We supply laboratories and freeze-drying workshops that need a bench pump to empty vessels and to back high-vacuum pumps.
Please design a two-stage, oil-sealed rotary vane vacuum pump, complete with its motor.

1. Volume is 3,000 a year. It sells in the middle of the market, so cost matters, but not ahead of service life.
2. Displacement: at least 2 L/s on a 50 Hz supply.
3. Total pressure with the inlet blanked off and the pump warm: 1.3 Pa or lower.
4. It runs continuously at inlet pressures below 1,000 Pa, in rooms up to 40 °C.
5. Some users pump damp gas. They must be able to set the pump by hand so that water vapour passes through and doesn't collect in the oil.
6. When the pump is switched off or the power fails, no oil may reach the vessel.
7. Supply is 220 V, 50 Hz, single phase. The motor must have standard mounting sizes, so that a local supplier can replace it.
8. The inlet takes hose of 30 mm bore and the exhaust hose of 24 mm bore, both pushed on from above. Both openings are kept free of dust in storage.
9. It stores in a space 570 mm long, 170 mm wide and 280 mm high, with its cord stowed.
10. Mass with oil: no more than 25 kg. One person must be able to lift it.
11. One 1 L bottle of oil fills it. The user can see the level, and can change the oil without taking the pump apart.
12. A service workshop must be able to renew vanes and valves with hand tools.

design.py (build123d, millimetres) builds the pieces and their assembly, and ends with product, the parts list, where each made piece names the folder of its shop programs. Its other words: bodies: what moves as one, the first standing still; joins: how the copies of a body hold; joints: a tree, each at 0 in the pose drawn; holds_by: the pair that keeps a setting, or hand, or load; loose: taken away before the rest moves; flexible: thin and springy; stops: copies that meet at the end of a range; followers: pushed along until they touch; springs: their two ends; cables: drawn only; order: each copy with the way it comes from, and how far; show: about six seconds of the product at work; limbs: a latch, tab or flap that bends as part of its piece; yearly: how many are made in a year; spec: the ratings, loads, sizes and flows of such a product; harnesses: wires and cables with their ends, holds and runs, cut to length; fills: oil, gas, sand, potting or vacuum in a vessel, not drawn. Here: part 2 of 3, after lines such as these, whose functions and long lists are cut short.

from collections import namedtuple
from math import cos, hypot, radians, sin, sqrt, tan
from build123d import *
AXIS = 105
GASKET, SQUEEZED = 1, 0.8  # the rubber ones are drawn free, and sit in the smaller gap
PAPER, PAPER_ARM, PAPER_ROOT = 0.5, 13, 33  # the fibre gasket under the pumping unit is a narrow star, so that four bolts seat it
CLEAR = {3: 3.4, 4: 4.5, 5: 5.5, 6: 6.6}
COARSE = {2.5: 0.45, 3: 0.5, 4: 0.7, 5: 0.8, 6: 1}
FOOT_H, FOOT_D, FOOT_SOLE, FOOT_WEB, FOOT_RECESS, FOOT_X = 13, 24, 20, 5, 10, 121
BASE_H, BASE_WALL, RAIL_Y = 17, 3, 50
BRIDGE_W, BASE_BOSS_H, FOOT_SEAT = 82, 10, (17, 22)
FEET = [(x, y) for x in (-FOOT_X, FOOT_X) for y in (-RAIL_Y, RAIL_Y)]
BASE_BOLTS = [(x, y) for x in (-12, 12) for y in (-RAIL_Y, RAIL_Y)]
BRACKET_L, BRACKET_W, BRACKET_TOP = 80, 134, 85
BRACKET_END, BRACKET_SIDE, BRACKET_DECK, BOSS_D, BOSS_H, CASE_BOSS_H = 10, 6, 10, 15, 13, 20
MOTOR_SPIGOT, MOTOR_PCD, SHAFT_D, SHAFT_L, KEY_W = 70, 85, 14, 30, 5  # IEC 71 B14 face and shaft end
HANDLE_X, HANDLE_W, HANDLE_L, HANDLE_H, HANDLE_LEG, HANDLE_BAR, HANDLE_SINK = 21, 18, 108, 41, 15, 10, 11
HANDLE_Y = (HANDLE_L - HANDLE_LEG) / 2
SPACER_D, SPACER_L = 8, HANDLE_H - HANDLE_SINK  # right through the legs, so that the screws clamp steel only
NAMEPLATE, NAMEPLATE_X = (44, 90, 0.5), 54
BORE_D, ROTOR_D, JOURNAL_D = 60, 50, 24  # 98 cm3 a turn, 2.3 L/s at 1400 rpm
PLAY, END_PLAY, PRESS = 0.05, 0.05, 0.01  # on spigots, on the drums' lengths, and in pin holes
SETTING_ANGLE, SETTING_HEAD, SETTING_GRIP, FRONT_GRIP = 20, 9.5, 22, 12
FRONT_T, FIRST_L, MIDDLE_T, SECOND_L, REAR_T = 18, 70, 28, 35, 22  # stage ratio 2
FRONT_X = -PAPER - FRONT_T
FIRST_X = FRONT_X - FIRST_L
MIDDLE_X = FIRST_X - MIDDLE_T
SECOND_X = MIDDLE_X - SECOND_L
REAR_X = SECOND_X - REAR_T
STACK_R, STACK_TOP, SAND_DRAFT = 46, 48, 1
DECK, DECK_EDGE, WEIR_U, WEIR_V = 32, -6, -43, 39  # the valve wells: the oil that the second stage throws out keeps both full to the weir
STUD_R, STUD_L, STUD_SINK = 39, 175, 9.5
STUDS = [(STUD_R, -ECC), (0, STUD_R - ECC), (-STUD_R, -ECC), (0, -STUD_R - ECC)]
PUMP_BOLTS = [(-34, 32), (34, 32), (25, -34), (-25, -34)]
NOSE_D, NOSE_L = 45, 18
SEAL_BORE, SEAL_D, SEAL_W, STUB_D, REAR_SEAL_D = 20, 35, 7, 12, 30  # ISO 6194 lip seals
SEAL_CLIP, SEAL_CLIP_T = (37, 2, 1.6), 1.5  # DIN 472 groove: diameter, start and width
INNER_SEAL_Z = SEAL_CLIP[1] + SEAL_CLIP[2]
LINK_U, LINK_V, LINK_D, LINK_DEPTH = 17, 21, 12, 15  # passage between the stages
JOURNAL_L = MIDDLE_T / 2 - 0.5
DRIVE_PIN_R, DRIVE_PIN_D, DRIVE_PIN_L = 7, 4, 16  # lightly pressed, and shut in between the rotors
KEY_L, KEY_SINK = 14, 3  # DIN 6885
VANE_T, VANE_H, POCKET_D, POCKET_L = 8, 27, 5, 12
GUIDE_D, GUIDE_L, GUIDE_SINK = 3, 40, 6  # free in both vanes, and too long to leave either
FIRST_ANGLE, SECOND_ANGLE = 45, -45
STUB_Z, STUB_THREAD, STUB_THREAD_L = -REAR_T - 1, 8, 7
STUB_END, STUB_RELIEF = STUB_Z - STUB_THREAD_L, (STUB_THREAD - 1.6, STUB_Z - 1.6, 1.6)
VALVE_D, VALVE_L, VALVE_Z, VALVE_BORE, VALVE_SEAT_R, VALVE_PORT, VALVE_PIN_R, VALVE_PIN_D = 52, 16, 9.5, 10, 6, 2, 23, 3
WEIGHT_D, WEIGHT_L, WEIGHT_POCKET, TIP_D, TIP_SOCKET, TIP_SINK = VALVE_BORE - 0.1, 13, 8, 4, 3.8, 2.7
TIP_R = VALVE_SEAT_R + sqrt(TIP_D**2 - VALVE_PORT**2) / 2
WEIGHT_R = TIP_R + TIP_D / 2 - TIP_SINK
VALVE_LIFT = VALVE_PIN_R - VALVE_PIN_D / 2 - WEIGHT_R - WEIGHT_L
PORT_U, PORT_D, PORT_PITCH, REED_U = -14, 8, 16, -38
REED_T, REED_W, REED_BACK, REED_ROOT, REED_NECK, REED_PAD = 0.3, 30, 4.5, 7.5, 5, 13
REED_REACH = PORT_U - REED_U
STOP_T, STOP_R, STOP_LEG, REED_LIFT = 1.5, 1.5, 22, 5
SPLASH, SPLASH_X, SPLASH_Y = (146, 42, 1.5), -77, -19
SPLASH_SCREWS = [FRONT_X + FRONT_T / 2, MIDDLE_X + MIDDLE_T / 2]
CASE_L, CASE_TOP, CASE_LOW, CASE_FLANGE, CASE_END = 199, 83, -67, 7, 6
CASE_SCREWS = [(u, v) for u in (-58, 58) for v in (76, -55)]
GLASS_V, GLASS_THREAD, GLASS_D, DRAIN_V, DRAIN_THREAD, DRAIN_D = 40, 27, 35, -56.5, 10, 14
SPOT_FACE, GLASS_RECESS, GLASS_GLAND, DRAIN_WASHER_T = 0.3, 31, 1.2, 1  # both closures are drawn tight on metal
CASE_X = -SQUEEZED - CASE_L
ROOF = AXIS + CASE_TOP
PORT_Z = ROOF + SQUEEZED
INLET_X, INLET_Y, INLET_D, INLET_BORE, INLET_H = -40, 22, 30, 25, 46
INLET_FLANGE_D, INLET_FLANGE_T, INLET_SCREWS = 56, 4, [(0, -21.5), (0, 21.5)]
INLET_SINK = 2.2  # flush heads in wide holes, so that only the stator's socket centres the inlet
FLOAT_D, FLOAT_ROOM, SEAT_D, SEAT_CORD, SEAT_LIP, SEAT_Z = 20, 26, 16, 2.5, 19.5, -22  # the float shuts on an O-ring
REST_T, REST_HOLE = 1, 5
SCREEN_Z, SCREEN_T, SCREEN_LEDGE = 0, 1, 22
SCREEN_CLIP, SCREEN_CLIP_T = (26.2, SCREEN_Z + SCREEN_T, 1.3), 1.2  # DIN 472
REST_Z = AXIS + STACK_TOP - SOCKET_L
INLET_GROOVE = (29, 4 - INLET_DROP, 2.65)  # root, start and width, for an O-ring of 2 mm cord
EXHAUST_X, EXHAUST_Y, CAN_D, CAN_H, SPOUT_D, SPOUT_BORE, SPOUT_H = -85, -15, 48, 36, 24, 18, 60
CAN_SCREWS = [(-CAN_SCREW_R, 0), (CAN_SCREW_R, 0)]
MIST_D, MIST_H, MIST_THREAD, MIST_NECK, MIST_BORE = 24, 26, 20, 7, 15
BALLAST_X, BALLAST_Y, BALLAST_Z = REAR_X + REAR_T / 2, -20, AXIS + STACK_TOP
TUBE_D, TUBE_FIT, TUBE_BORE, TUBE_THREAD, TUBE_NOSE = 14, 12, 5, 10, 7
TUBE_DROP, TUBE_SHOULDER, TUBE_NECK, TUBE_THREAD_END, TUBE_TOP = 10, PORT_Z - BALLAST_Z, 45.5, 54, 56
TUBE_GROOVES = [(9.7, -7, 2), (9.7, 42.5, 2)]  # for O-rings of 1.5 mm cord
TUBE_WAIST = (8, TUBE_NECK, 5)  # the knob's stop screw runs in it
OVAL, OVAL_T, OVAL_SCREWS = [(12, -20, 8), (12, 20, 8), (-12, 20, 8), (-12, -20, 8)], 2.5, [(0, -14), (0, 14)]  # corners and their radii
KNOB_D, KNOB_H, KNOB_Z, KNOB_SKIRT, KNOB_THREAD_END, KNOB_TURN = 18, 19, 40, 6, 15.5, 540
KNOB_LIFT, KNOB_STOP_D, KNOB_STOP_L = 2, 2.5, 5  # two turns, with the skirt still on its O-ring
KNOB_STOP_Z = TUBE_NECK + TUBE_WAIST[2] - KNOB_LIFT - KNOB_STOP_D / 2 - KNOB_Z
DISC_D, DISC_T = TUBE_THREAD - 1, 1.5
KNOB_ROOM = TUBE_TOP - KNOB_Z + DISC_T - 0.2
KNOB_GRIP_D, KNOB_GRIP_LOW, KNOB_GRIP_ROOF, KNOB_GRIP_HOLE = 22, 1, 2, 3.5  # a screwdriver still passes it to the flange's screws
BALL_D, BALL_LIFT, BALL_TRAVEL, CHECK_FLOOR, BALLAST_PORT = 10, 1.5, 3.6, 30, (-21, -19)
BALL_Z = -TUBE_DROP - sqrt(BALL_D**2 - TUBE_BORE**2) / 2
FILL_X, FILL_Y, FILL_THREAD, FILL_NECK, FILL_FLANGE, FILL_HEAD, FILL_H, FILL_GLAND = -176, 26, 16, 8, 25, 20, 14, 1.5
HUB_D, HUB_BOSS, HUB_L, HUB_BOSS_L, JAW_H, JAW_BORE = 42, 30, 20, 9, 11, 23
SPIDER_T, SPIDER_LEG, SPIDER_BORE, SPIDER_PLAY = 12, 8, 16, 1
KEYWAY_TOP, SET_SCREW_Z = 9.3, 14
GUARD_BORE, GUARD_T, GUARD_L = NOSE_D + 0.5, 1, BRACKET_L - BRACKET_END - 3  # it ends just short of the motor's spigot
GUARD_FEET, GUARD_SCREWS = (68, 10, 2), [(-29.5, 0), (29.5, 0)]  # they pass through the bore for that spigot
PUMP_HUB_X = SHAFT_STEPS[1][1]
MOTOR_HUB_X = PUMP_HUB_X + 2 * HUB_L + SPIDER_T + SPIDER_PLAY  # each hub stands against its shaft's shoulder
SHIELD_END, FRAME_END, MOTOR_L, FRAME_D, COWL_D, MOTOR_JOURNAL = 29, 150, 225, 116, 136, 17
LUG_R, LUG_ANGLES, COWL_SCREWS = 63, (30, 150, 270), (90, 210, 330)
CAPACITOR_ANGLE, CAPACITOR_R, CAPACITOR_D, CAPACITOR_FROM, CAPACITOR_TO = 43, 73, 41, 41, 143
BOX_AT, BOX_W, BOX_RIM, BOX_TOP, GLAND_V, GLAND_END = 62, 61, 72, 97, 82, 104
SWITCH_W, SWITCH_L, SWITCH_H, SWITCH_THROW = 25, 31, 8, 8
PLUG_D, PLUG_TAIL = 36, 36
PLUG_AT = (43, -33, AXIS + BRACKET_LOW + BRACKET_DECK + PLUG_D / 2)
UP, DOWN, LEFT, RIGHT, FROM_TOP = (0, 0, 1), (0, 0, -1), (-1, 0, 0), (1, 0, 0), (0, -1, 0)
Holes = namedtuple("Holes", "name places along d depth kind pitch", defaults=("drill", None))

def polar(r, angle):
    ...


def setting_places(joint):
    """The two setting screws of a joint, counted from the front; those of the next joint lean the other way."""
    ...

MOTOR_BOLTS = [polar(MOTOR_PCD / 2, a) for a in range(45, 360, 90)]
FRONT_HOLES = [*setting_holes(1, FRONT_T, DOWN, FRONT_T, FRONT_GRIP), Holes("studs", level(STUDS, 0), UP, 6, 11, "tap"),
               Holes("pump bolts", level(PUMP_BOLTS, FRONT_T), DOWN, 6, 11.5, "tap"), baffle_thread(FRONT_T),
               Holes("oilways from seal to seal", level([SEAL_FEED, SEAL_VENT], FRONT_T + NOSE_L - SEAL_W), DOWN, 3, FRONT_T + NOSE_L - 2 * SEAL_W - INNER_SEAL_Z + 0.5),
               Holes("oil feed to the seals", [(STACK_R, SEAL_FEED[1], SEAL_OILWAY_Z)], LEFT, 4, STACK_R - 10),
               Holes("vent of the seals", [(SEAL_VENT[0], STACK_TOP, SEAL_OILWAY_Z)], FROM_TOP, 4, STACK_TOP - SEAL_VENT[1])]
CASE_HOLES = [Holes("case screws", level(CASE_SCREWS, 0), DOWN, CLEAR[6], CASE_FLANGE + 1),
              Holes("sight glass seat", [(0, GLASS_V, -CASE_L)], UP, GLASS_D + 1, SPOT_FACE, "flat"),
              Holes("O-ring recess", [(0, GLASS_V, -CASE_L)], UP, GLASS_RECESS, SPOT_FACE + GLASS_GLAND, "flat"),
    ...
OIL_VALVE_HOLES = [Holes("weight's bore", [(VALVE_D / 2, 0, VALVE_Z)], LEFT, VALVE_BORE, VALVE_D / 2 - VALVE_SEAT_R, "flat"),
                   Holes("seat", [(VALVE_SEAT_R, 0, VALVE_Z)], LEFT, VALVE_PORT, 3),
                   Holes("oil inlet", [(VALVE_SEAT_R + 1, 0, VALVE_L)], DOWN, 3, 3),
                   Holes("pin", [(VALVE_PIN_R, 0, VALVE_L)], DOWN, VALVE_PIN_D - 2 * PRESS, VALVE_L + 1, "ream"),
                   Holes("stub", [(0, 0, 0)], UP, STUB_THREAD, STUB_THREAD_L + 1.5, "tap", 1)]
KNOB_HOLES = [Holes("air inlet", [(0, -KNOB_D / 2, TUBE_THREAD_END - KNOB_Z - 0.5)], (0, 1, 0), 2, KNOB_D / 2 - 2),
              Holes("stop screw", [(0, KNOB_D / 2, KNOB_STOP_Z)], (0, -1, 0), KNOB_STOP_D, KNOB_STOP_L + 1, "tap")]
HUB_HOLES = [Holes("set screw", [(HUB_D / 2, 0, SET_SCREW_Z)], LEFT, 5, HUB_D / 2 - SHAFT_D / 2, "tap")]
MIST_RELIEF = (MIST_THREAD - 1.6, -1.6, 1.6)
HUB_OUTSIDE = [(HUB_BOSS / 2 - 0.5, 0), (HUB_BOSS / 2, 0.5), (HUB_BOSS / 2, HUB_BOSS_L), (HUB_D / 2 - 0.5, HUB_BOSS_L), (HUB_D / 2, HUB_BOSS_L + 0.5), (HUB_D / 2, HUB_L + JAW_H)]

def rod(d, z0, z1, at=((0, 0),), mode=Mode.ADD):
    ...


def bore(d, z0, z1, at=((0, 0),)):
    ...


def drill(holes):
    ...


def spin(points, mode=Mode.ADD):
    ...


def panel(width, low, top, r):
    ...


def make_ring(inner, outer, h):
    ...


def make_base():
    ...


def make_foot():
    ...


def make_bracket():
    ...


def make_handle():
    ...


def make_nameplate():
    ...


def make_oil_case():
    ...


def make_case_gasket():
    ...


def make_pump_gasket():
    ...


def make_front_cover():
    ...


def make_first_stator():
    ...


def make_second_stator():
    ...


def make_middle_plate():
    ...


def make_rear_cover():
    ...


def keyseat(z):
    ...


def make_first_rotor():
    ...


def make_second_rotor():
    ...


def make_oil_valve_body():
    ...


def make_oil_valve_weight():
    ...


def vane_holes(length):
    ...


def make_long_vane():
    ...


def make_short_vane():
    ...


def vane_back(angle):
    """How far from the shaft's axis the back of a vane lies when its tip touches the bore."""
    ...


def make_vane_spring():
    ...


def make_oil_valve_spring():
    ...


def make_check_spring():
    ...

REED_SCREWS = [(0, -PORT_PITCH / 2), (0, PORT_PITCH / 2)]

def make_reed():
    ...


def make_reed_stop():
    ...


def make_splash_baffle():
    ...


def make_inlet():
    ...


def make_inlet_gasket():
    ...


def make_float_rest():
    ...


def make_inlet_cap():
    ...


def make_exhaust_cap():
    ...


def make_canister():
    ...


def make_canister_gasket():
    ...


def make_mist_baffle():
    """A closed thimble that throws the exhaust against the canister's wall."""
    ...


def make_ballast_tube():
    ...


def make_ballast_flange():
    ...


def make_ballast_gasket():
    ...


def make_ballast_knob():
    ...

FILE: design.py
def make_knob_grip():
    """It is bonded over the knob's knurl; its own ribs are drawn smooth."""
    r, seat, top = KNOB_GRIP_D / 2, KNOB_D / 2 + 0.05, KNOB_H + KNOB_GRIP_ROOF
    with BuildPart() as p:
        spin([(0, KNOB_H), (seat, KNOB_H), (seat, KNOB_GRIP_LOW), (r, KNOB_GRIP_LOW), (r - 0.2, top - 1), (r - 1.2, top), (0, top)])
        drill([Holes("opening at the air inlet", [(0, -r, TUBE_THREAD_END - KNOB_Z - 0.5)], (0, 1, 0), KNOB_GRIP_HOLE, 4),
               Holes("opening at the stop screw", [(0, r, KNOB_STOP_Z)], (0, -1, 0), KNOB_GRIP_HOLE, 4)])
    return p.part


def make_ballast_seal():
    with BuildPart() as p:
        rod(DISC_D, 0, DISC_T)
    return p.part


def make_fill_plug():
    with BuildPart() as p:
        with BuildSketch(Plane.XY.offset(FILL_GLAND)) as head:
            Circle(FILL_HEAD / 2)
            with PolarLocations(FILL_HEAD / 2 + 1.5, 8):
                Circle(2.5, mode=Mode.SUBTRACT)
        extrude(amount=FILL_H - FILL_GLAND, taper=2)
        spin([(0, FILL_GLAND), (FILL_FLANGE / 2 - 1.5, FILL_GLAND), (FILL_FLANGE / 2 - 1.4, 0), (FILL_FLANGE / 2, 0), (FILL_FLANGE / 2 - 0.1, 4), (0, 4)])
        rod(FILL_THREAD, -FILL_NECK, FILL_GLAND)
        spin([(0, -FILL_NECK), (5.6, -FILL_NECK), (5.4, FILL_H - 3), (0, FILL_H - 3)], Mode.SUBTRACT)
        fillet(p.edges().filter_by(GeomType.CIRCLE).filter_by_position(Axis.Z, FILL_H - 3.1, FILL_H - 2.9), 1)
    return p.part


# Coupling
def make_hub():
    with BuildPart() as p:
        spin([(SHAFT_D / 2, 0.5), (SHAFT_D / 2 + 0.5, 0), *HUB_OUTSIDE, (JAW_BORE / 2, HUB_L + JAW_H), (JAW_BORE / 2, HUB_L), (SHAFT_D / 2, HUB_L)])
        with BuildSketch(Plane.XY.offset(HUB_L)), PolarLocations(0, 2), Locations((SPIDER_LEG / 2, -SPIDER_LEG / 2)):
            Rectangle(HUB_D, HUB_D, align=(Align.MAX, Align.MIN))
        extrude(amount=JAW_H, mode=Mode.SUBTRACT)
        Box(KEYWAY_TOP, KEY_W, HUB_L, align=(Align.MIN, Align.CENTER, Align.MIN), mode=Mode.SUBTRACT)
        drill(HUB_HOLES)
    return p.part


def make_spider():
    with BuildPart() as p:
        with BuildSketch():
            Circle(JAW_BORE / 2 - 0.5)
            for turn in (0, 90):
                RectangleRounded(HUB_D - 2, SPIDER_LEG, 1, rotation=turn)
        extrude(amount=SPIDER_T)
        bore(SPIDER_BORE, 0, SPIDER_T)
    return p.part


def make_coupling_guard():
    """A tube round the coupling, with two feet bent outwards."""
    with BuildPart() as p:
        with BuildSketch():
            RectangleRounded(*GUARD_FEET)
        extrude(amount=GUARD_T)
        rod(GUARD_BORE + 2 * GUARD_T, 0, GUARD_L)
        bore(GUARD_BORE, 0, GUARD_L)
        bore(CLEAR[4], 0, GUARD_T, GUARD_SCREWS)
    return p.part


# The bought motor
def make_motor_shield():
    with BuildPart() as p:
        spin([(0, 1.5), (28, 1.5), (28, -2.5), (MOTOR_SPIGOT / 2 - 0.01, -2.5), (MOTOR_SPIGOT / 2 - 0.01, 0), (52.5, 0), (52.5, 13), (FRAME_D / 2 + 2, 21), (FRAME_D / 2 + 2, SHIELD_END), (0, SHIELD_END)])
        rod(13, SHIELD_END - 9, SHIELD_END, [polar(LUG_R, a) for a in LUG_ANGLES])
        bore(MOTOR_JOURNAL, -3, SHIELD_END)
        bore(6, 0, 12, MOTOR_BOLTS)
    return p.part


def make_motor_frame():
    with BuildPart() as p:
        with BuildSketch(Plane.XY.offset(SHIELD_END)):
            Circle(FRAME_D / 2)
            with PolarLocations(FRAME_D / 2, 20, 156, 240):
                Polygon((-1, -1.5), (8, -0.8), (8, 0.8), (-1, 1.5), align=None)
        extrude(amount=FRAME_END - SHIELD_END)
        with Locations((0, FRAME_D / 2, (SHIELD_END + FRAME_END) / 2)):
            Box(42, 12, FRAME_END - SHIELD_END)
        with Locations((0, FRAME_D / 2 + 6, FRAME_END - 26)):
            Box(38, 1, 44)  # rating plate
        bore(60.6, SHIELD_END, FRAME_END - 10)
    return p.part


def make_motor_shaft():
    with BuildPart() as p:
        rod(SHAFT_D - 0.02, -SHAFT_L, 0)
        rod(MOTOR_JOURNAL - PLAY, 0, SHIELD_END + 1)
        rod(60, SHIELD_END + 0.1, FRAME_END - 10.1)
        keyseat(MOTOR_HUB_X - HUB_L / 2 - BRACKET_L)
    return p.part


def make_motor_cowl():
    with BuildPart() as p:
        rod(COWL_D, FRAME_END, MOTOR_L)
        fillet(p.edges().sort_by(Axis.Z)[-1], 42)
        offset(amount=-1.5, openings=p.faces().sort_by(Axis.Z)[0])
        with BuildSketch(Plane.XY.offset(MOTOR_L)), GridLocations(9, 9, 5, 5):
            Rectangle(6.5, 6.5)
        extrude(amount=-4, mode=Mode.SUBTRACT)
        with BuildSketch(Plane.XY.offset(FRAME_END)):
            Circle(FRAME_D / 2)
            with PolarLocations(COWL_D / 2 - 7, 3, COWL_SCREWS[0]):
                Rectangle(12, 10)
        extrude(amount=14)
    return p.part


def make_capacitor_cover():
    """It lies along the motor's frame, standing out along +y."""
    with BuildPart() as p:
        with BuildSketch(Plane.XY.offset(CAPACITOR_FROM)), Locations((0, CAPACITOR_R - 20)):
            SlotCenterToCenter(40, CAPACITOR_D, rotation=90)
        extrude(amount=CAPACITOR_TO - CAPACITOR_FROM)
        fillet(p.edges().filter_by(Axis.Z, reverse=True), 6)
        with BuildSketch(Plane.XZ), Locations((0, (CAPACITOR_FROM + CAPACITOR_TO) / 2 - 1)):
            SlotOverall(CAPACITOR_TO - CAPACITOR_FROM + 16, 12, rotation=90)
        extrude(amount=-FRAME_D / 2 - 10)
        bore(FRAME_D, 0, FRAME_END)
    return p.part


def make_terminal_box():
    """It stands on the motor's top pad, with x along the motor."""
    seat = FRAME_D / 2 + 6
    with BuildPart() as p:
        with BuildSketch(Plane.XY.offset(BOX_RIM)) as lid:
            Rectangle(BOX_W - 4, BOX_W - 4)
            chamfer(lid.vertices(), 14)
        extrude(amount=BOX_TOP - BOX_RIM, taper=3)
        fillet(p.edges().group_by(Axis.Z)[-1], 3)
        for floor, reach in ((BOX_RIM, 5.5), (BOX_TOP - 1.5, 12.5)):  # grooves up the sides and over the top
            with BuildSketch(Plane.XY.offset(floor)), GridLocations(8, BOX_W - reach, 4, 2):
                Rectangle(1.5, reach)
            extrude(amount=BOX_TOP, mode=Mode.SUBTRACT)
        with BuildSketch(Plane.XY.offset(seat)):
            RectangleRounded(BOX_W, BOX_W, 4)
        extrude(amount=BOX_RIM - seat)
        with BuildSketch(Plane.YZ.offset(BOX_W / 2 - 5)), Locations((0, GLAND_V)):
            RegularPolygon(10, 6)
        extrude(amount=12)
        with BuildSketch(Plane.YZ), Locations((0, GLAND_V)):
            Circle(7.5)
        extrude(amount=GLAND_END - BOX_AT)
    return p.part


def make_switch():
    with BuildPart() as p:
        extrude(panel(SWITCH_W + 2, -SWITCH_L / 2 - 1.5, SWITCH_L / 2 + 1.5, 2.5), SWITCH_H)
        with Locations((0, 0, SWITCH_H)):
            Cylinder(4.05, SWITCH_W - 3.9, rotation=(0, 90, 0), mode=Mode.SUBTRACT)
    return p.part


def make_rocker():
    with BuildPart() as p:
        extrude(Pos(0, 0, 2.2) * panel(SWITCH_W, -SWITCH_L / 2, SWITCH_L / 2, 2.5), 7)
        fillet(p.edges().group_by(Axis.Z)[-1], 2)
        Cylinder(4, SWITCH_W - 4, rotation=(0, 90, 0))
    return p.part


def make_mains_plug():
    """An angled plug: its pins point down, its cord leaves along +x."""
    with BuildPart() as p:
        rod(PLUG_D, -8, 8)
        fillet(p.edges().sort_by(Axis.Z)[-1], 5)
        with BuildSketch(Plane.YZ):
            Circle(7)
        extrude(amount=PLUG_TAIL, taper=3.5)
        with BuildSketch(), PolarLocations(8.5, 3, 180):
            Rectangle(6.3, 1.5)
        extrude(amount=-26)
    return p.part


# Standard parts
def hexagon(flats, z0, z1, mode=Mode.ADD):
    with BuildSketch(Plane.XY.offset(z0)) as s:
        RegularPolygon(flats / 2, 6, major_radius=False)
    extrude(s.sketch, z1 - z0, mode=mode)


def make_socket_screw(d, length):
    head, key = {3: (5.5, 2.5), 4: (7, 3), 5: (8.5, 4), 6: (10, 5)}[d]
    with BuildPart() as p:
        rod(head, 0, d)
        rod(d, -length, 0)
        hexagon(key, d / 2, d, Mode.SUBTRACT)
    return p.part


def make_pan_screw(d, length):
    head, height = {3: (5.6, 2.4), 4: (8, 3.1)}[d]
    with BuildPart() as p:
        rod(head, 0, height)
        fillet(p.edges().sort_by(Axis.Z)[-1], height / 2)
        with Locations((0, 0, height)):
            for turn in (0, 90):
                Box(d, d / 5, height, rotation=(0, 0, turn), mode=Mode.SUBTRACT)
        if length:
            rod(d, -length, 0)
    return p.part


def make_button_screw(length):
    with BuildPart() as p:
        rod(7.6, 0, 2.2)
        fillet(p.edges().sort_by(Axis.Z)[-1], 1.8)
        rod(4, -length, 0)
        hexagon(2.5, 0.9, 2.2, Mode.SUBTRACT)
    return p.part


def make_hex_bolt(d, length):
    flats, height = {5: (8, 3.5), 6: (10, 4)}[d]
    with BuildPart() as p:
        hexagon(flats, 0, height)
        if length:
            rod(d, -length, 0)
    return p.part


def make_set_screw(d, length):
    with BuildPart() as p:
        rod(d, -length, 0)
        hexagon(d / 2, -0.39 * length, 0, Mode.SUBTRACT)
    return p.part


def make_nut():
    with BuildPart() as p:
        hexagon(10, 0, 5.2)
        bore(6, 0, 5.2)
    return p.part


def make_pin(d, length):
    with BuildPart() as p:
        rod(d, 0, length)
        chamfer(p.edges().filter_by(GeomType.CIRCLE), d / 10)
    return p.part


def make_key():
    with BuildPart() as p:
        with BuildSketch(Plane.YZ):
            SlotOverall(KEY_L, KEY_W, rotation=90)
        extrude(amount=KEY_W)
    return p.part


def make_o_ring(inner, cord):
    with BuildPart() as p:
        Torus((inner + cord) / 2, cord / 2)
    return p.part


def make_ball(d):
    with BuildPart() as p:
        Sphere(d / 2)
    return p.part


def make_circlip(groove_d, t):
    r = groove_d / 2
    eyes = [polar(0.86 * r, a) for a in (-24, 24)]
    with BuildPart() as p:
        with BuildSketch():
            Circle(r)
            with Locations((0.03 * r, 0)):
                Circle(0.84 * r, mode=Mode.SUBTRACT)
            Polygon((0, 0), polar(2 * r, -22), polar(2 * r, 22), align=None, mode=Mode.SUBTRACT)
            with Locations(*eyes):
                Circle(0.135 * r)
        extrude(amount=t)
        bore(2, 0, t, eyes)
    return p.part


def make_inlet_screen():
    with BuildPart() as p:
        with BuildSketch(Plane.XY.offset(0.3)):
            for turn in (0, 90):  # every third wire is drawn
                with Locations(Rot(0, 0, turn)), GridLocations(1.9, 0, 11, 1):
                    Rectangle(0.4, INLET_BORE)
            Circle(SCREEN_LEDGE / 2 + 0.5, mode=Mode.INTERSECT)
        extrude(amount=0.4)
        add(make_ring(SCREEN_LEDGE, INLET_BORE - 0.3, SCREEN_T))
    return p.part


def make_lip_seal(shaft, seat):
    """Its open side, at z = 0, faces the oil."""
    lip, rim = shaft / 2 - 0.2, seat / 2 + 0.1  # free sizes: the rubber rim is 0.2 over its seat
    with BuildPart() as p:
        spin([(rim, 0), (rim, SEAL_W), (lip + 1, SEAL_W), (lip, 2.5), (lip, 1.5), (lip + 2, 1), (lip + 2.5, SEAL_W - 2), (rim - 2, SEAL_W - 2), (rim - 2, 0)])
    return p.part


def make_glass_bezel():
    with BuildPart() as p:
        spin([(11, -8), (GLASS_THREAD / 2, -8), (GLASS_THREAD / 2, 0), (GLASS_D / 2, 0), (GLASS_D / 2, 2), (GLASS_D / 2 - 1, 3), (12, 3), (11, 2)])
        bore(2, 1, 3, [(-14, 0), (14, 0)])  # for a pin spanner
    return p.part


def make_drain_plug():
    with BuildPart() as p:
        rod(DRAIN_THREAD, -8, 0)
        rod(DRAIN_D, 0, 3)
        hexagon(10, 3, 9)
    return p.part


# Places in the product
def axial(x, u=0, v=0, turn=0):
    return Pos(x, u, AXIS + v) * Plane.YZ.location * Rot(0, 0, turn)


def on_valve(x, length):
    return Pos(x + length / 2, REED_U, AXIS + DECK) * Rot(0, 0, 90)


def on_vane(x, angle):
    return axial(x, turn=angle) * Pos(vane_back(angle), 0, 0)


def on_motor(along, r, angle):
    return axial(BRACKET_L + along, turn=angle) * Pos(r, 0, 0) * Rot(0, 90, 0)


FLIP, UNDER = Rot(180, 0, 0), Pos(0, 0, -(GASKET + SQUEEZED) / 2)
STAGES = [(FIRST_X, FIRST_L, FIRST_ANGLE), (SECOND_X, SECOND_L, SECOND_ANGLE)]
VALVES = [on_valve(x, length) for x, length, _ in STAGES]
SPRINGS = [on_vane(x, angle) * Pos(POCKET_L, 0, z) * Rot(0, -90, 0) for x, length, angle in STAGES for _, _, z in vane_holes(length)[0].places]
HUBS = [axial(PUMP_HUB_X, turn=FIRST_ANGLE), axial(MOTOR_HUB_X, turn=FIRST_ANGLE) * FLIP]
BASE = Pos(BRACKET_L / 2, 0, FOOT_H)
INLET = Pos(INLET_X, INLET_Y, PORT_Z)
EXHAUST = Pos(EXHAUST_X, EXHAUST_Y, PORT_Z)
BALLAST = Pos(BALLAST_X, BALLAST_Y, BALLAST_Z)
GLASS, DRAIN = (axial(CASE_X + SPOT_FACE, 0, v) * FLIP for v in (GLASS_V, DRAIN_V))
KNOB = Plane(BALLAST * Pos(0, 0, KNOB_Z) * Rot(0, 0, 215))
VALVE_X = SECOND_X + STUB_Z - VALVE_Z
VALVE_SPRING_Z = AXIS + WEIGHT_R + WEIGHT_L - WEIGHT_POCKET
BOX = Pos(BRACKET_L + BOX_AT, 0, AXIS)
PLUG = Plane(Pos(PLUG_AT) * Rot(0, 0, -42) * Rot(-90, 0, -55))
FLOAT_Z = REST_Z + REST_T + sqrt(FLOAT_D**2 - REST_HOLE**2) / 2
FLOAT_RISE = PORT_Z + SEAT_Z - sqrt((FLOAT_D + SEAT_CORD) ** 2 - (SEAT_D + SEAT_CORD) ** 2) / 2 - FLOAT_Z
WASHER_T, NYLON_T = 1.6, 0.5

if __name__ == "__main__":
    foot, hub, reed, reed_stop, key, nut = make_foot(), make_hub(), make_reed(), make_reed_stop(), make_key(), make_nut()
    long_vane, short_vane, vane_spring, cover = make_long_vane(), make_short_vane(), make_vane_spring(), make_capacitor_cover()
    washer, screw_m6, screw_m4 = make_ring(6.4, 12, WASHER_T), make_socket_screw(6, 20), make_socket_screw(4, 10)
    assembly = Compound(children=[
        BASE * make_base(),  # Base-1
        *[BASE * Pos(x, y, -FOOT_H) * foot for x, y in FEET],  # Foot
        *[BASE * Pos(x, y, -FOOT_WEB) * FLIP * make_ring(4.3, 9, 0.8) for x, y in FEET],  # Foot washer
        *[BASE * Pos(x, y, -FOOT_WEB - 0.8) * FLIP * make_pan_screw(4, 12) for x, y in FEET],  # Foot screw
        *[BASE * Pos(x, y, BASE_H - BASE_BOSS_H) * FLIP * screw_m6 for x, y in BASE_BOLTS],  # Base screw
        axial(0) * make_bracket(),  # Bracket-1
        Pos(HANDLE_X, 0, AXIS + BRACKET_TOP) * make_handle(),  # Handle-1
        *[Pos(HANDLE_X, y, AXIS + BRACKET_TOP) * make_ring(5.3, SPACER_D, SPACER_L) for y in (-HANDLE_Y, HANDLE_Y)],  # Handle spacer
        *[Pos(HANDLE_X, y, AXIS + BRACKET_TOP + SPACER_L) * make_ring(5.3, 10, 1) for y in (-HANDLE_Y, HANDLE_Y)],  # Handle washer
        *[Pos(HANDLE_X, y, AXIS + BRACKET_TOP + SPACER_L + 1) * make_socket_screw(5, 40) for y in (-HANDLE_Y, HANDLE_Y)],  # Handle screw
        Pos(NAMEPLATE_X, 0, AXIS + BRACKET_TOP) * make_nameplate(),  # Nameplate-1
        axial(0) * UNDER * make_case_gasket(),  # Case gasket-1
        axial(-PAPER) * make_pump_gasket(),  # Pump gasket-1
        axial(FRONT_X) * make_front_cover(),  # Front cover-1
        axial(FIRST_X) * make_first_stator(),  # First stator-1
        axial(MIDDLE_X) * make_middle_plate(),  # Middle plate-1
        axial(SECOND_X) * make_second_stator(),  # Second stator-1
        axial(REAR_X) * make_rear_cover(),  # Rear cover-1
        axial(MIDDLE_X + MIDDLE_T / 2, STACK_R - 0.5, LINK_V) * Rot(0, 90, 0) * make_set_screw(10, 8),  # Passage plug-1
        *[axial(FRONT_X + FRONT_GRIP, *at) * make_socket_screw(5, 20) for at in setting_places(1)],  # Front setting screw
        *[axial(x - SETTING_GRIP, *at) * FLIP * make_socket_screw(5, 30) for k, x in enumerate((FIRST_X, MIDDLE_X, SECOND_X), 2) for at in setting_places(k)],  # Setting screw
        *[axial(FRONT_X + STUD_SINK, *at) * make_pin(6, -STUD_L) for at in STUDS],  # Stud
        *[axial(REAR_X, *at) * FLIP * washer for at in STUDS],  # Washer
        *[axial(REAR_X - WASHER_T, *at) * FLIP * nut for at in STUDS],  # Nut
        *[axial(BOSS_H, *at) * washer for at in PUMP_BOLTS],  # Washer
        *[axial(BOSS_H + WASHER_T, *at) * make_hex_bolt(6, 25) for at in PUMP_BOLTS],  # Pump bolt
        axial(NOSE_L - PAPER - SEAL_W) * make_lip_seal(SEAL_BORE, SEAL_D),  # Shaft seal-1
        axial(FRONT_X + INNER_SEAL_Z + SEAL_W) * FLIP * make_lip_seal(JOURNAL_D, SEAL_D),  # Inner seal-1
        axial(FRONT_X + SEAL_CLIP[1]) * make_circlip(SEAL_CLIP[0], SEAL_CLIP_T),  # Seal circlip-1
        axial(REAR_X) * make_lip_seal(STUB_D, REAR_SEAL_D),  # Rear seal-1
        axial(FIRST_X, turn=FIRST_ANGLE) * make_first_rotor(),  # First rotor-1
        axial(SECOND_X, turn=SECOND_ANGLE) * make_second_rotor(),  # Second rotor-1
        *[axial(FIRST_X - JOURNAL_L - DRIVE_PIN_L / 2, *polar(r, SECOND_ANGLE)) * make_pin(DRIVE_PIN_D, DRIVE_PIN_L) for r in (-DRIVE_PIN_R, DRIVE_PIN_R)],  # Drive pin
        *[on_vane(FIRST_X, FIRST_ANGLE + a) * long_vane for a in (0, 180)],  # Long vane
        *[on_vane(SECOND_X, SECOND_ANGLE + a) * short_vane for a in (0, 180)],  # Short vane
        *[place * vane_spring for place in SPRINGS],  # Vane spring
        *[place * Pos(0, 0, -GUIDE_SINK) * make_pin(GUIDE_D, GUIDE_L) for place in SPRINGS],  # Guide pin
        axial(SECOND_X + STUB_Z, turn=90) * FLIP * make_oil_valve_body(),  # Oil valve body-1
        Pos(VALVE_X, 0, AXIS + WEIGHT_R) * make_oil_valve_weight(),  # Oil valve weight-1
        Pos(VALVE_X, 0, AXIS + TIP_R) * make_ball(TIP_D),  # Oil valve tip-1
        Pos(VALVE_X, 0, VALVE_SPRING_Z) * make_oil_valve_spring(),  # Oil valve spring-1
        axial(SECOND_X + STUB_Z, 0, VALVE_PIN_R) * FLIP * make_pin(VALVE_PIN_D, VALVE_L),  # Oil valve pin-1
        *[place * reed for place in VALVES],  # Reed
        *[place * Pos(0, 0, REED_T) * reed_stop for place in VALVES],  # Reed stop
        *[place * Pos(*at, REED_T + STOP_T) * screw_m4 for place in VALVES for at in REED_SCREWS],  # Reed screw
        Pos(SPLASH_X, SPLASH_Y, AXIS + STACK_TOP) * make_splash_baffle(),  # Splash baffle-1
        *[Pos(x, SPLASH_Y, AXIS + STACK_TOP + SPLASH[2]) * screw_m4 for x in SPLASH_SCREWS],  # Baffle screw
        axial(-SQUEEZED) * make_oil_case(),  # Oil case-1
        *[axial(-SQUEEZED - CASE_FLANGE, *at) * FLIP * screw_m6 for at in CASE_SCREWS],  # Case screw
        GLASS * Pos(0, 0, -GLASS_GLAND / 2) * make_o_ring(GLASS_THREAD, 1.5),  # Glass O-ring-1
        GLASS * make_glass_bezel(),  # Sight glass bezel-1
        GLASS * Pos(0, 0, -4) * make_pin(22, 6),  # Sight glass-1
        DRAIN * make_ring(DRAIN_THREAD + 0.2, DRAIN_D, DRAIN_WASHER_T),  # Drain washer-1
        DRAIN * Pos(0, 0, DRAIN_WASHER_T) * make_drain_plug(),  # Drain plug-1
        Pos(FILL_X, FILL_Y, ROOF) * make_fill_plug(),  # Fill plug-1
        Pos(FILL_X, FILL_Y, ROOF + FILL_GLAND / 2) * make_o_ring(17, 2),  # Fill O-ring-1
        Pos(INLET_X, INLET_Y, REST_Z) * make_float_rest(),  # Float rest-1
        Pos(INLET_X, INLET_Y, FLOAT_Z) * make_ball(FLOAT_D),  # Float ball-1
        INLET * UNDER * make_inlet_gasket(),  # Inlet gasket-1
        INLET * make_inlet(),  # Inlet-1
        INLET * Pos(0, 0, INLET_GROOVE[1] + INLET_GROOVE[2] / 2) * make_o_ring(28.5, 2),  # Inlet O-ring-1
        INLET * Pos(0, 0, SEAT_Z) * make_o_ring(SEAT_D, SEAT_CORD),  # Seat O-ring-1
        *[INLET * Pos(*at, INLET_FLANGE_T - INLET_SINK) * make_button_screw(10) for at in INLET_SCREWS],  # Inlet screw
        INLET * Pos(0, 0, SCREEN_Z) * make_inlet_screen(),  # Inlet screen-1
        INLET * Pos(0, 0, SCREEN_CLIP[1]) * make_circlip(SCREEN_CLIP[0], SCREEN_CLIP_T),  # Screen circlip-1
        INLET * Pos(0, 0, INLET_H) * make_inlet_cap(),  # Inlet cap-1
        EXHAUST * Pos(0, 0, -SQUEEZED) * make_mist_baffle(),  # Mist baffle-1
        EXHAUST * UNDER * make_canister_gasket(),  # Canister gasket-1
        EXHAUST * make_canister(),  # Canister-1
        *[EXHAUST * Pos(*at, CAN_H) * make_ring(3.2, 7, NYLON_T) for at in CAN_SCREWS],  # Canister washer
        *[EXHAUST * Pos(*at, CAN_H + NYLON_T) * make_socket_screw(3, 45) for at in CAN_SCREWS],  # Canister screw
        EXHAUST * Pos(0, 0, SPOUT_H) * make_exhaust_cap(),  # Exhaust cap-1
        BALLAST * Pos(0, 0, -CHECK_FLOOR) * make_check_spring(),  # Check spring-1
        BALLAST * Pos(0, 0, BALL_Z) * make_ball(BALL_D),  # Check ball-1
        BALLAST * make_ballast_tube(),  # Ballast tube-1
        *[BALLAST * Pos(0, 0, z + width / 2) * make_o_ring(9.5, 1.5) for _, z, width in TUBE_GROOVES],  # Ballast O-ring
        BALLAST * Pos(0, 0, TUBE_SHOULDER) * UNDER * make_ballast_gasket(),  # Ballast gasket-1
        BALLAST * Pos(0, 0, TUBE_SHOULDER) * make_ballast_flange(),  # Ballast flange-1
        *[BALLAST * Pos(*at, TUBE_SHOULDER + OVAL_T) * make_pan_screw(3, 10) for at in OVAL_SCREWS],  # Ballast screw
        KNOB.location * make_ballast_knob(),  # Ballast knob-1
        KNOB.location * make_knob_grip(),  # Knob grip-1
        KNOB.location * Pos(0, TUBE_WAIST[0] / 2 + 0.1 + KNOB_STOP_L, KNOB_STOP_Z) * Rot(-90, 0, 0) * make_set_screw(KNOB_STOP_D, KNOB_STOP_L),  # Knob stop screw-1
        BALLAST * Pos(0, 0, KNOB_Z + KNOB_ROOM - DISC_T) * make_ballast_seal(),  # Ballast seal-1
        *[place * hub for place in HUBS],  # Hub
        *[place * Pos(SHAFT_D / 2 - KEY_SINK, 0, HUB_L / 2) * key for place in HUBS],  # Key
        *[place * Pos(SHAFT_D / 2 - KEY_SINK + KEY_W + 10, 0, SET_SCREW_Z) * Rot(0, 90, 0) * make_set_screw(5, 10) for place in HUBS],  # Set screw
        HUBS[0] * Pos(0, 0, HUB_L) * make_spider(),  # Spider-1
        axial(BRACKET_END) * make_coupling_guard(),  # Coupling guard-1
        *[axial(BRACKET_END + GUARD_T, *at) * make_socket_screw(4, 6) for at in GUARD_SCREWS],  # Guard screw
        axial(BRACKET_L) * make_motor_shield(),  # Motor shield-1
        axial(BRACKET_L) * make_motor_frame(),  # Motor frame-1
        axial(BRACKET_L, turn=FIRST_ANGLE) * make_motor_shaft(),  # Motor shaft-1
        axial(BRACKET_L) * make_motor_cowl(),  # Motor cowl-1
        *[axial(BRACKET_L, turn=a) * cover for a in (-CAPACITOR_ANGLE, CAPACITOR_ANGLE)],  # Capacitor cover
        BOX * make_terminal_box(),  # Terminal box-1
        BOX * Pos(0, 0, BOX_TOP) * make_switch(),  # Switch-1
        BOX * Pos(0, 0, BOX_TOP + SWITCH_H) * make_rocker(),  # Switch rocker-1
        *[axial(BRACKET_L + SHIELD_END - 9, *polar(LUG_R, a)) * FLIP * make_hex_bolt(5, 0) for a in LUG_ANGLES],  # Motor tie head
        *[on_motor(FRAME_END + 7, COWL_D / 2, a) * make_pan_screw(3, 0) for a in COWL_SCREWS],  # Motor screw head
        *[on_motor(z, FRAME_D / 2 + 10, 90 + a) * make_pan_screw(3, 0) for a in (-CAPACITOR_ANGLE, CAPACITOR_ANGLE) for z in (CAPACITOR_FROM - 4, CAPACITOR_TO + 3.5)],  # Motor screw head
        *[BOX * Pos(*polar(BOX_W / 2 + 5, a), BOX_RIM) * make_pan_screw(3, 0) for a in range(45, 360, 90)],  # Motor screw head
        *[axial(BRACKET_L - BRACKET_END, *at) * FLIP * washer for at in MOTOR_BOLTS],  # Washer
        *[axial(BRACKET_L - BRACKET_END - WASHER_T, *at) * FLIP * make_hex_bolt(6, 20) for at in MOTOR_BOLTS],  # Motor bolt
        PLUG.location * make_mains_plug(),  # Mains plug-1
    ])


def copies(name, last, first=1):
    return [f"{name}-{k}" for k in range(first, last + 1)]


def made(name, material, finish, **more):
    return {name: {"folder": name.lower().replace(" ", "_"), "material": material, "finish": finish, **more}}


def thread(male, d, pitch, z0, z1, at=(0, 0)):
    return {"male": male, "d": d, "pitch": pitch, "from": [*at, z0], "to": [*at, z1]}


def tapped(holes):
    return [{"male": False, "d": h.d, "pitch": h.pitch or COARSE[h.d], "from": at, "to": Vector(at) + Vector(h.along) * h.depth} for h in holes if h.kind == "tap" for at in h.places]


def put(names, way, travel):
    return {"put": [names] if isinstance(names, str) else names, "from": way, "travel": travel}


KEY_WAY = (0, *polar(1, FIRST_ANGLE))
GREY, STEEL = "#a9afb8 paint", "free-cutting steel 11SMnPb30"
MOTOR = "single-phase motor IEC 71 B14 220 V 370 W 1400 rpm, anticlockwise at the shaft end, with capacitors, switch and thermal protector"
MOTOR_PARTS = ["Motor shield-1", "Motor frame-1", "Motor shaft-1", "Motor cowl-1", "Terminal box-1", "Switch-1", "Switch rocker-1",
               *copies("Capacitor cover", 2), *copies("Motor tie head", 3), *copies("Motor screw head", 11)]
STACK = ["Front cover-1", "First stator-1", "Middle plate-1", "Second stator-1", "Rear cover-1"]
EVACUATED = ["Inlet-1", "Inlet screen-1", "Screen circlip-1", "Inlet O-ring-1", "Seat O-ring-1", "Float ball-1", "Float rest-1", *STACK, "Passage plug-1",
             "Inner seal-1", "Seal circlip-1", "First rotor-1", "Second rotor-1", *copies("Long vane", 2), *copies("Short vane", 2)]
VANES = [("vane 1", "Long vane-1", "First stator-1", FIRST_X + FIRST_L / 2, FIRST_ANGLE), ("vane 2", "Long vane-2", "First stator-1", FIRST_X + FIRST_L / 2, FIRST_ANGLE + 180),
         ("vane 3", "Short vane-1", "Second stator-1", SECOND_X + SECOND_L / 2, SECOND_ANGLE), ("vane 4", "Short vane-2", "Second stator-1", SECOND_X + SECOND_L / 2, SECOND_ANGLE + 180)]
LOCKED = {"Base-1": copies("Foot screw", 4), "Bracket-1": [*copies("Base screw", 4), *copies("Case screw", 4), *copies("Handle screw", 2), *copies("Guard screw", 2)],
          "Front cover-1": [*copies("Pump bolt", 4), *copies("Stud", 4), "Baffle screw-1"], "Middle plate-1": ["Passage plug-1", "Baffle screw-2", *copies("Setting screw", 4, 3)],
          "First stator-1": [*copies("Reed screw", 2), *copies("Front setting screw", 2), *copies("Setting screw", 2)], "Motor shield-1": copies("Motor bolt", 4),
          "Second stator-1": [*copies("Reed screw", 4, 3), *copies("Setting screw", 6, 5)], "Second rotor-1": ["Oil valve body-1"], "Ballast knob-1": ["Knob stop screw-1"],
          "Oil case-1": ["Mist baffle-1", *copies("Inlet screw", 2), *copies("Canister screw", 2), *copies("Ballast screw", 2)],
          "Hub-1": ["Set screw-1"], "Hub-2": ["Set screw-2"]}

# The cord loops over the near capacitor, goes twice round the motor's neck and in at the window.
CORD_TURNS = [axial(93 - k / 2.2, *polar(64, 180 + 30 * k)).position for k in range(22)]
CORD_WAY = [[203, -7, 187], [210, -23, 187], [202, -39, 187], [180, -45, 188], [148, -45, 188], [118, -50, 183], [100, -60, 162], [92, -67, 135],
            *CORD_TURNS, [85, -48, 161], [85, -72, 147], [71, -78, 128], [64, -63, 110]]


def load_rotor(name, vane_name, angle, first):
    """Steps that fit a rotor's vanes, guide pins and springs."""
    out, back = (0, *polar(1, angle)), (0, *polar(-1, angle))
    return [{"put": [name]}, put(f"{vane_name}-1", out, 40), put(copies("Guide pin", first + 1, first), back, 60),
            put(copies("Vane spring", first + 1, first), back, 60), put(f"{vane_name}-2", back, 40)]


product = {
    "name": "Two-stage rotary vane vacuum pump",
    "yearly": 3000,
    "pieces": {
        **made("Base", "aluminium A380", GREY),
        **made("Foot", "rubber NBR", "black rubber"),
        **made("Bracket", "aluminium A356", GREY),
        **made("Handle", "PA6-GF30", "#3c3e42 plastic"),
        **made("Nameplate", "aluminium 5052-H32", "aluminium"),
        **made("Oil case", "aluminium A380", GREY, threads=tapped(CASE_HOLES)),
        **made("Case gasket", "rubber NBR", "black rubber"),
        **made("Pump gasket", "aramid paper", "black"),
        **made("Front cover", "cast iron", "cast iron", threads=tapped(FRONT_HOLES)),
        **made("First stator", "cast iron", "cast iron"),
        **made("Middle plate", "cast iron", "cast iron"),
        **made("Second stator", "cast iron", "cast iron"),
        **made("Rear cover", "cast iron", "cast iron"),
        **made("First rotor", "alloy steel 42CrMo4", "steel"),
        **made("Second rotor", "alloy steel 42CrMo4", "steel", threads=[thread(True, STUB_THREAD, 1, STUB_END, STUB_RELIEF[1])]),
        **made("Oil valve body", "aluminium 6061-T6", "aluminium", threads=tapped(OIL_VALVE_HOLES)),
        **made("Oil valve weight", "brass C360", "brass"),
        **made("Oil valve spring", "stainless steel 304", "stainless steel"),
        **made("Long vane", "phenolic laminate", "#6b4226 plastic"),
        **made("Short vane", "phenolic laminate", "#6b4226 plastic"),
        **made("Vane spring", "stainless steel 304", "stainless steel"),
        **made("Reed", "stainless spring steel 301", "stainless steel", flexible=True),
        **made("Reed stop", "galvanised steel DX51D", "zinc steel"),
        **made("Splash baffle", "galvanised steel DX51D", "zinc steel"),
        **made("Inlet", STEEL, "nickel"),
        **made("Inlet gasket", "rubber NBR", "black rubber"),
        **made("Float rest", "stainless steel 304", "stainless steel"),
        **made("Inlet cap", "rubber NBR", "black rubber"),
        **made("Canister", STEEL, "chrome"),
        **made("Canister gasket", "rubber NBR", "black rubber"),
        **made("Mist baffle", "aluminium 6061-T6", "aluminium", threads=[thread(True, MIST_THREAD, 1, -MIST_NECK, MIST_RELIEF[1])]),
        **made("Exhaust cap", "rubber NBR", "black rubber"),
        **made("Check spring", "stainless steel 304", "stainless steel"),
        **made("Ballast tube", "brass C360", "nickel", threads=[thread(True, TUBE_THREAD, 1, TUBE_NECK + TUBE_WAIST[2], TUBE_THREAD_END)]),
        **made("Ballast gasket", "rubber NBR", "black rubber"),
        **made("Ballast flange", "brass C260", "nickel"),
        **made("Ballast knob", "brass C360", "nickel", threads=[thread(False, TUBE_THREAD, 1, KNOB_SKIRT, KNOB_THREAD_END), *tapped(KNOB_HOLES)]),
        **made("Ballast seal", "rubber NBR", "black rubber"),
        **made("Knob grip", "PA6-GF30", "#3c3e42 plastic"),
        **made("Fill plug", "PP", "white plastic", threads=[thread(True, FILL_THREAD, 1.5, -FILL_NECK, 0)]),

        **made("Hub", STEEL, "zinc steel"),
        **made("Spider", "rubber NBR", "black rubber"),
        **made("Coupling guard", "stainless steel 304", "stainless steel"),
        "Foot washer": {"bought": "ISO7089 M4"},
        "Foot screw": {"bought": "ISO7045 M4x12"},
        "Base screw": {"bought": "ISO4762 M6x20"},
        "Case screw": {"bought": "ISO4762 M6x20", "finish": "blackened steel"},
        "Handle spacer": {"bought": "round spacer for M5, 8x5.3x30", "material": "steel", "finish": "zinc steel", "grams": 6.6},
        "Handle washer": {"bought": "ISO7089 M5", "finish": "blackened steel"},
        "Handle screw": {"bought": "ISO4762 M5x40", "finish": "blackened steel"},
        "Reed screw": {"bought": "ISO4762 M4x10"},
        "Baffle screw": {"bought": "ISO4762 M4x10"},
        "Guard screw": {"bought": "ISO4762 M4x6"},
        "Inlet screw": {"bought": "ISO7380 M4x10", "finish": "zinc steel"},
        "Canister washer": {"bought": "NYLON M3"},
        "Canister screw": {"bought": "ISO4762 M3x45", "finish": "zinc steel"},
        "Ballast screw": {"bought": "ISO7045 M3x10"},
        "Pump bolt": {"bought": "ISO4017 M6x25"},
        "Motor bolt": {"bought": "ISO4017 M6x20"},
        "Set screw": {"bought": "ISO4026 M5x10"},
        "Knob stop screw": {"bought": f"ISO4026 M{KNOB_STOP_D}x{KNOB_STOP_L}"},
        "Passage plug": {"bought": "taper plug DIN 906 M10x1", "material": "steel", "finish": "steel", "grams": 4, "threads": [thread(True, 10, 1, 0, -8)]},
        "Stud": {"bought": f"ROD M6x{STUD_L}"},
        "Nut": {"bought": "ISO4032 M6"},
        "Washer": {"bought": "ISO7089 M6"},
        "Front setting screw": {"bought": "ISO4762 M5x20"},
        "Setting screw": {"bought": "ISO4762 M5x30"},
        "Oil valve pin": {"bought": f"ISO2338 {VALVE_PIN_D}x{VALVE_L}"},
        "Oil valve tip": {"bought": "FKM valve ball 4 mm, 70 Shore A", "material": "rubber FKM", "finish": "black rubber", "grams": 0.06},
        "Drive pin": {"bought": f"ISO2338 {DRIVE_PIN_D}x{DRIVE_PIN_L}"},
        "Guide pin": {"bought": f"ISO2338 {GUIDE_D}x{GUIDE_L}"},
        "Key": {"bought": "parallel key DIN 6885 A 5x5x14", "material": "steel C45", "finish": "steel", "grams": 2.5},
        "Check ball": {"bought": "PTFE valve ball 10 mm", "material": "PTFE", "finish": "white plastic", "grams": 1.1},
        "Float ball": {"bought": "hollow PP float ball 20 mm, ground", "material": "PP", "finish": "white plastic", "grams": 1.2},
        "Inlet screen": {"bought": "rimmed wire gauze disc 24.7 mm, 40 mesh", "material": "stainless steel 304", "finish": "stainless steel", "grams": 1.2},
        "Screen circlip": {"bought": "circlip DIN 472 25x1.2", "material": "stainless spring steel 301", "finish": "stainless steel", "grams": 1.5, "flexible": True},
        "Seal circlip": {"bought": "circlip DIN 472 35x1.5", "material": "spring steel", "finish": "steel", "grams": 3.5, "flexible": True},
        "Seat O-ring": {"bought": f"ORING {SEAT_D}x{SEAT_CORD}", "material": "rubber FKM"},
        "Inlet O-ring": {"bought": "ORING 28.5x2", "material": "rubber FKM"},
        "Ballast O-ring": {"bought": "ORING 9.5x1.5", "material": "rubber FKM"},
        "Fill O-ring": {"bought": "ORING 17x2", "material": "rubber NBR"},
        "Shaft seal": {"bought": "radial shaft seal ISO 6194 20x35x7 FKM", "material": "rubber FKM", "finish": "black rubber", "grams": 8},
        "Inner seal": {"bought": "radial shaft seal ISO 6194 24x35x7 FKM, pressure type", "material": "rubber FKM", "finish": "black rubber", "grams": 7},
        "Rear seal": {"bought": "radial shaft seal ISO 6194 12x30x7 FKM", "material": "rubber FKM", "finish": "black rubber", "grams": 7},
        "Sight glass bezel": {"bought": "oil sight glass M27x1.5", "material": "aluminium", "finish": "aluminium", "grams": 8, "threads": [thread(True, GLASS_THREAD, 1.5, 0, -8)]},
        "Sight glass": {"bought": "oil sight glass M27x1.5", "material": "glass", "finish": "clear", "grams": 5},
        "Glass O-ring": {"bought": f"ORING {GLASS_THREAD}x1.5", "material": "rubber NBR"},
        "Drain plug": {"bought": "screw plug DIN 910 M10x1", "material": "steel", "finish": "zinc steel", "grams": 12, "threads": [thread(True, DRAIN_THREAD, 1, 0, -8)]},
        "Drain washer": {"bought": "sealing ring DIN 7603 A 10x14x1, aluminium", "material": "aluminium", "finish": "aluminium", "grams": 0.2},
        "Motor shield": {"bought": MOTOR, "material": "aluminium", "finish": "black paint", "grams": 600, "threads": [thread(False, 6, 1, 0, 12, at) for at in MOTOR_BOLTS]},
        "Motor frame": {"bought": MOTOR, "material": "aluminium", "finish": "#d5d6dc paint", "grams": 4700},
        "Motor shaft": {"bought": MOTOR, "material": "steel", "finish": "steel", "grams": 1900},
        "Motor cowl": {"bought": MOTOR, "material": "steel", "finish": "#25272d paint", "grams": 550},
        "Capacitor cover": {"bought": MOTOR, "material": "steel", "finish": "#25272d paint", "grams": 130},
        "Terminal box": {"bought": MOTOR, "material": "PA6-GF30 V0", "finish": "#2c2d31 plastic", "grams": 90},
        "Switch": {"bought": MOTOR, "material": "PC V0", "finish": "#2c2d31 plastic", "grams": 10},
        "Switch rocker": {"bought": MOTOR, "material": "PC V0", "finish": "#45464c plastic", "grams": 4},
        "Motor tie head": {"bought": MOTOR, "material": "steel", "finish": "zinc steel", "grams": 1.5},
        "Motor screw head": {"bought": MOTOR, "material": "steel", "finish": "zinc steel", "grams": 0.4},
        "Mains plug": {"bought": "moulded three-pin mains plug 250 V 10 A", "material": "PVC", "finish": "black plastic", "grams": 35},
    },
    "bodies": {
        "frame": [],
        "rotors": ["First rotor-1", "Second rotor-1", "Motor shaft-1", "Spider-1", "Oil valve body-1", "Oil valve pin-1", "Oil valve spring-1",
                   *copies("Drive pin", 2), *copies("Hub", 2), *copies("Key", 2), *copies("Set screw", 2)],  # the spider gives and the drive pins have backlash
        "vane 1": ["Long vane-1", *copies("Guide pin", 2), *copies("Vane spring", 2)],  # pins and springs float between each pair of vanes
        "vane 2": ["Long vane-2"],
        "vane 3": ["Short vane-1", *copies("Guide pin", 4, 3), *copies("Vane spring", 4, 3)],
        "vane 4": ["Short vane-2"],
        "weight": ["Oil valve weight-1", "Oil valve tip-1"],
        "rocker": ["Switch rocker-1"],
        "knob": ["Ballast knob-1", "Knob grip-1", "Ballast seal-1", "Knob stop screw-1"],
        "check ball": ["Check ball-1"],
        "float": ["Float ball-1"],
        "inlet cap": ["Inlet cap-1"],
        "exhaust cap": ["Exhaust cap-1"],
    },
    "joins": [
        ["Nameplate-1", "Bracket-1", "glue"],  # self-adhesive
        ["Shaft seal-1", "Front cover-1", "press"], ["Inner seal-1", "Front cover-1", "press"], ["Rear seal-1", "Rear cover-1", "press"],
        ["Oil valve tip-1", "Oil valve weight-1", "press"], ["Oil valve pin-1", "Oil valve body-1", "press"], ["Ballast seal-1", "Ballast knob-1", "glue"], ["Knob grip-1", "Ballast knob-1", "glue"],
        ["Seal circlip-1", "Front cover-1", "snap"], ["Screen circlip-1", "Inlet-1", "snap"],
        ["Float rest-1", "First stator-1", "rests"], ["Mains plug-1", "Bracket-1", "rests"],
        ["Ballast flange-1", "Ballast tube-1", "solder"],  # silver brazed by torch so that the tube can't turn with the knob
        *[[screw, host, "glue"] for host, screws in LOCKED.items() for screw in screws],  # screwed in with removable thread locker, which also seals
        *[[pin, "First rotor-1", "press"] for pin in copies("Drive pin", 2)],
    ],
    "joints": [
        {"name": "shaft", "type": "hinge", "on": "frame", "moves": "rotors", "at": [0, 0, AXIS], "axis": LEFT},
        *[{"name": body, "type": "slide", "on": "rotors", "moves": body, "at": [x, 0, AXIS], "axis": [0, *polar(1, angle)],
           "range": [vane_back(90) - vane_back(angle), vane_back(270) - vane_back(angle)]} for body, _, _, x, angle in VANES],
        {"name": "oil valve", "type": "slide", "on": "rotors", "moves": "weight", "at": [VALVE_X, 0, AXIS + WEIGHT_R + WEIGHT_L / 2], "axis": UP, "range": [0, VALVE_LIFT]},
        {"name": "switch", "type": "hinge", "on": "frame", "moves": "rocker", "at": [BRACKET_L + BOX_AT, 0, AXIS + BOX_TOP + SWITCH_H], "axis": RIGHT,
         "range": [0, SWITCH_THROW], "holds_by": ["Switch rocker-1", "Switch-1"]},
        {"name": "ballast", "type": "screw", "on": "frame", "moves": "knob", "at": [BALLAST_X, BALLAST_Y, BALLAST_Z + TUBE_THREAD_END], "axis": UP, "pitch": 1,
         "range": [0, 360 * KNOB_LIFT], "holds_by": ["Ballast O-ring-2", "Ballast knob-1"]},
        {"name": "check valve", "type": "slide", "on": "frame", "moves": "check ball", "at": [BALLAST_X, BALLAST_Y, BALLAST_Z + BALL_Z], "axis": DOWN, "range": [0, BALL_TRAVEL], "holds_by": "load"},
        {"name": "float", "type": "slide", "on": "frame", "moves": "float", "at": [INLET_X, INLET_Y, FLOAT_Z], "axis": UP, "range": [0, FLOAT_RISE], "holds_by": "load"},
        {"name": "inlet cap", "type": "slide", "on": "frame", "moves": "inlet cap", "at": [INLET_X, INLET_Y, ROOF + INLET_H], "axis": UP, "range": [0, 45], "loose": True},
        {"name": "exhaust cap", "type": "slide", "on": "frame", "moves": "exhaust cap", "at": [EXHAUST_X, EXHAUST_Y, ROOF + SPOUT_H], "axis": UP, "range": [0, 45], "loose": True},
    ],
    "limbs": [{"name": f"reed {k}", "of": f"Reed-{k}", "box": [[REED_ROOT, -REED_W, -1], [2 * REED_REACH, REED_W, 1]], "at": (place * Pos(REED_ROOT, 0, REED_T)).position,
               "axis": RIGHT, "range": [0, REED_LIFT]} for k, place in enumerate(VALVES, 1)],
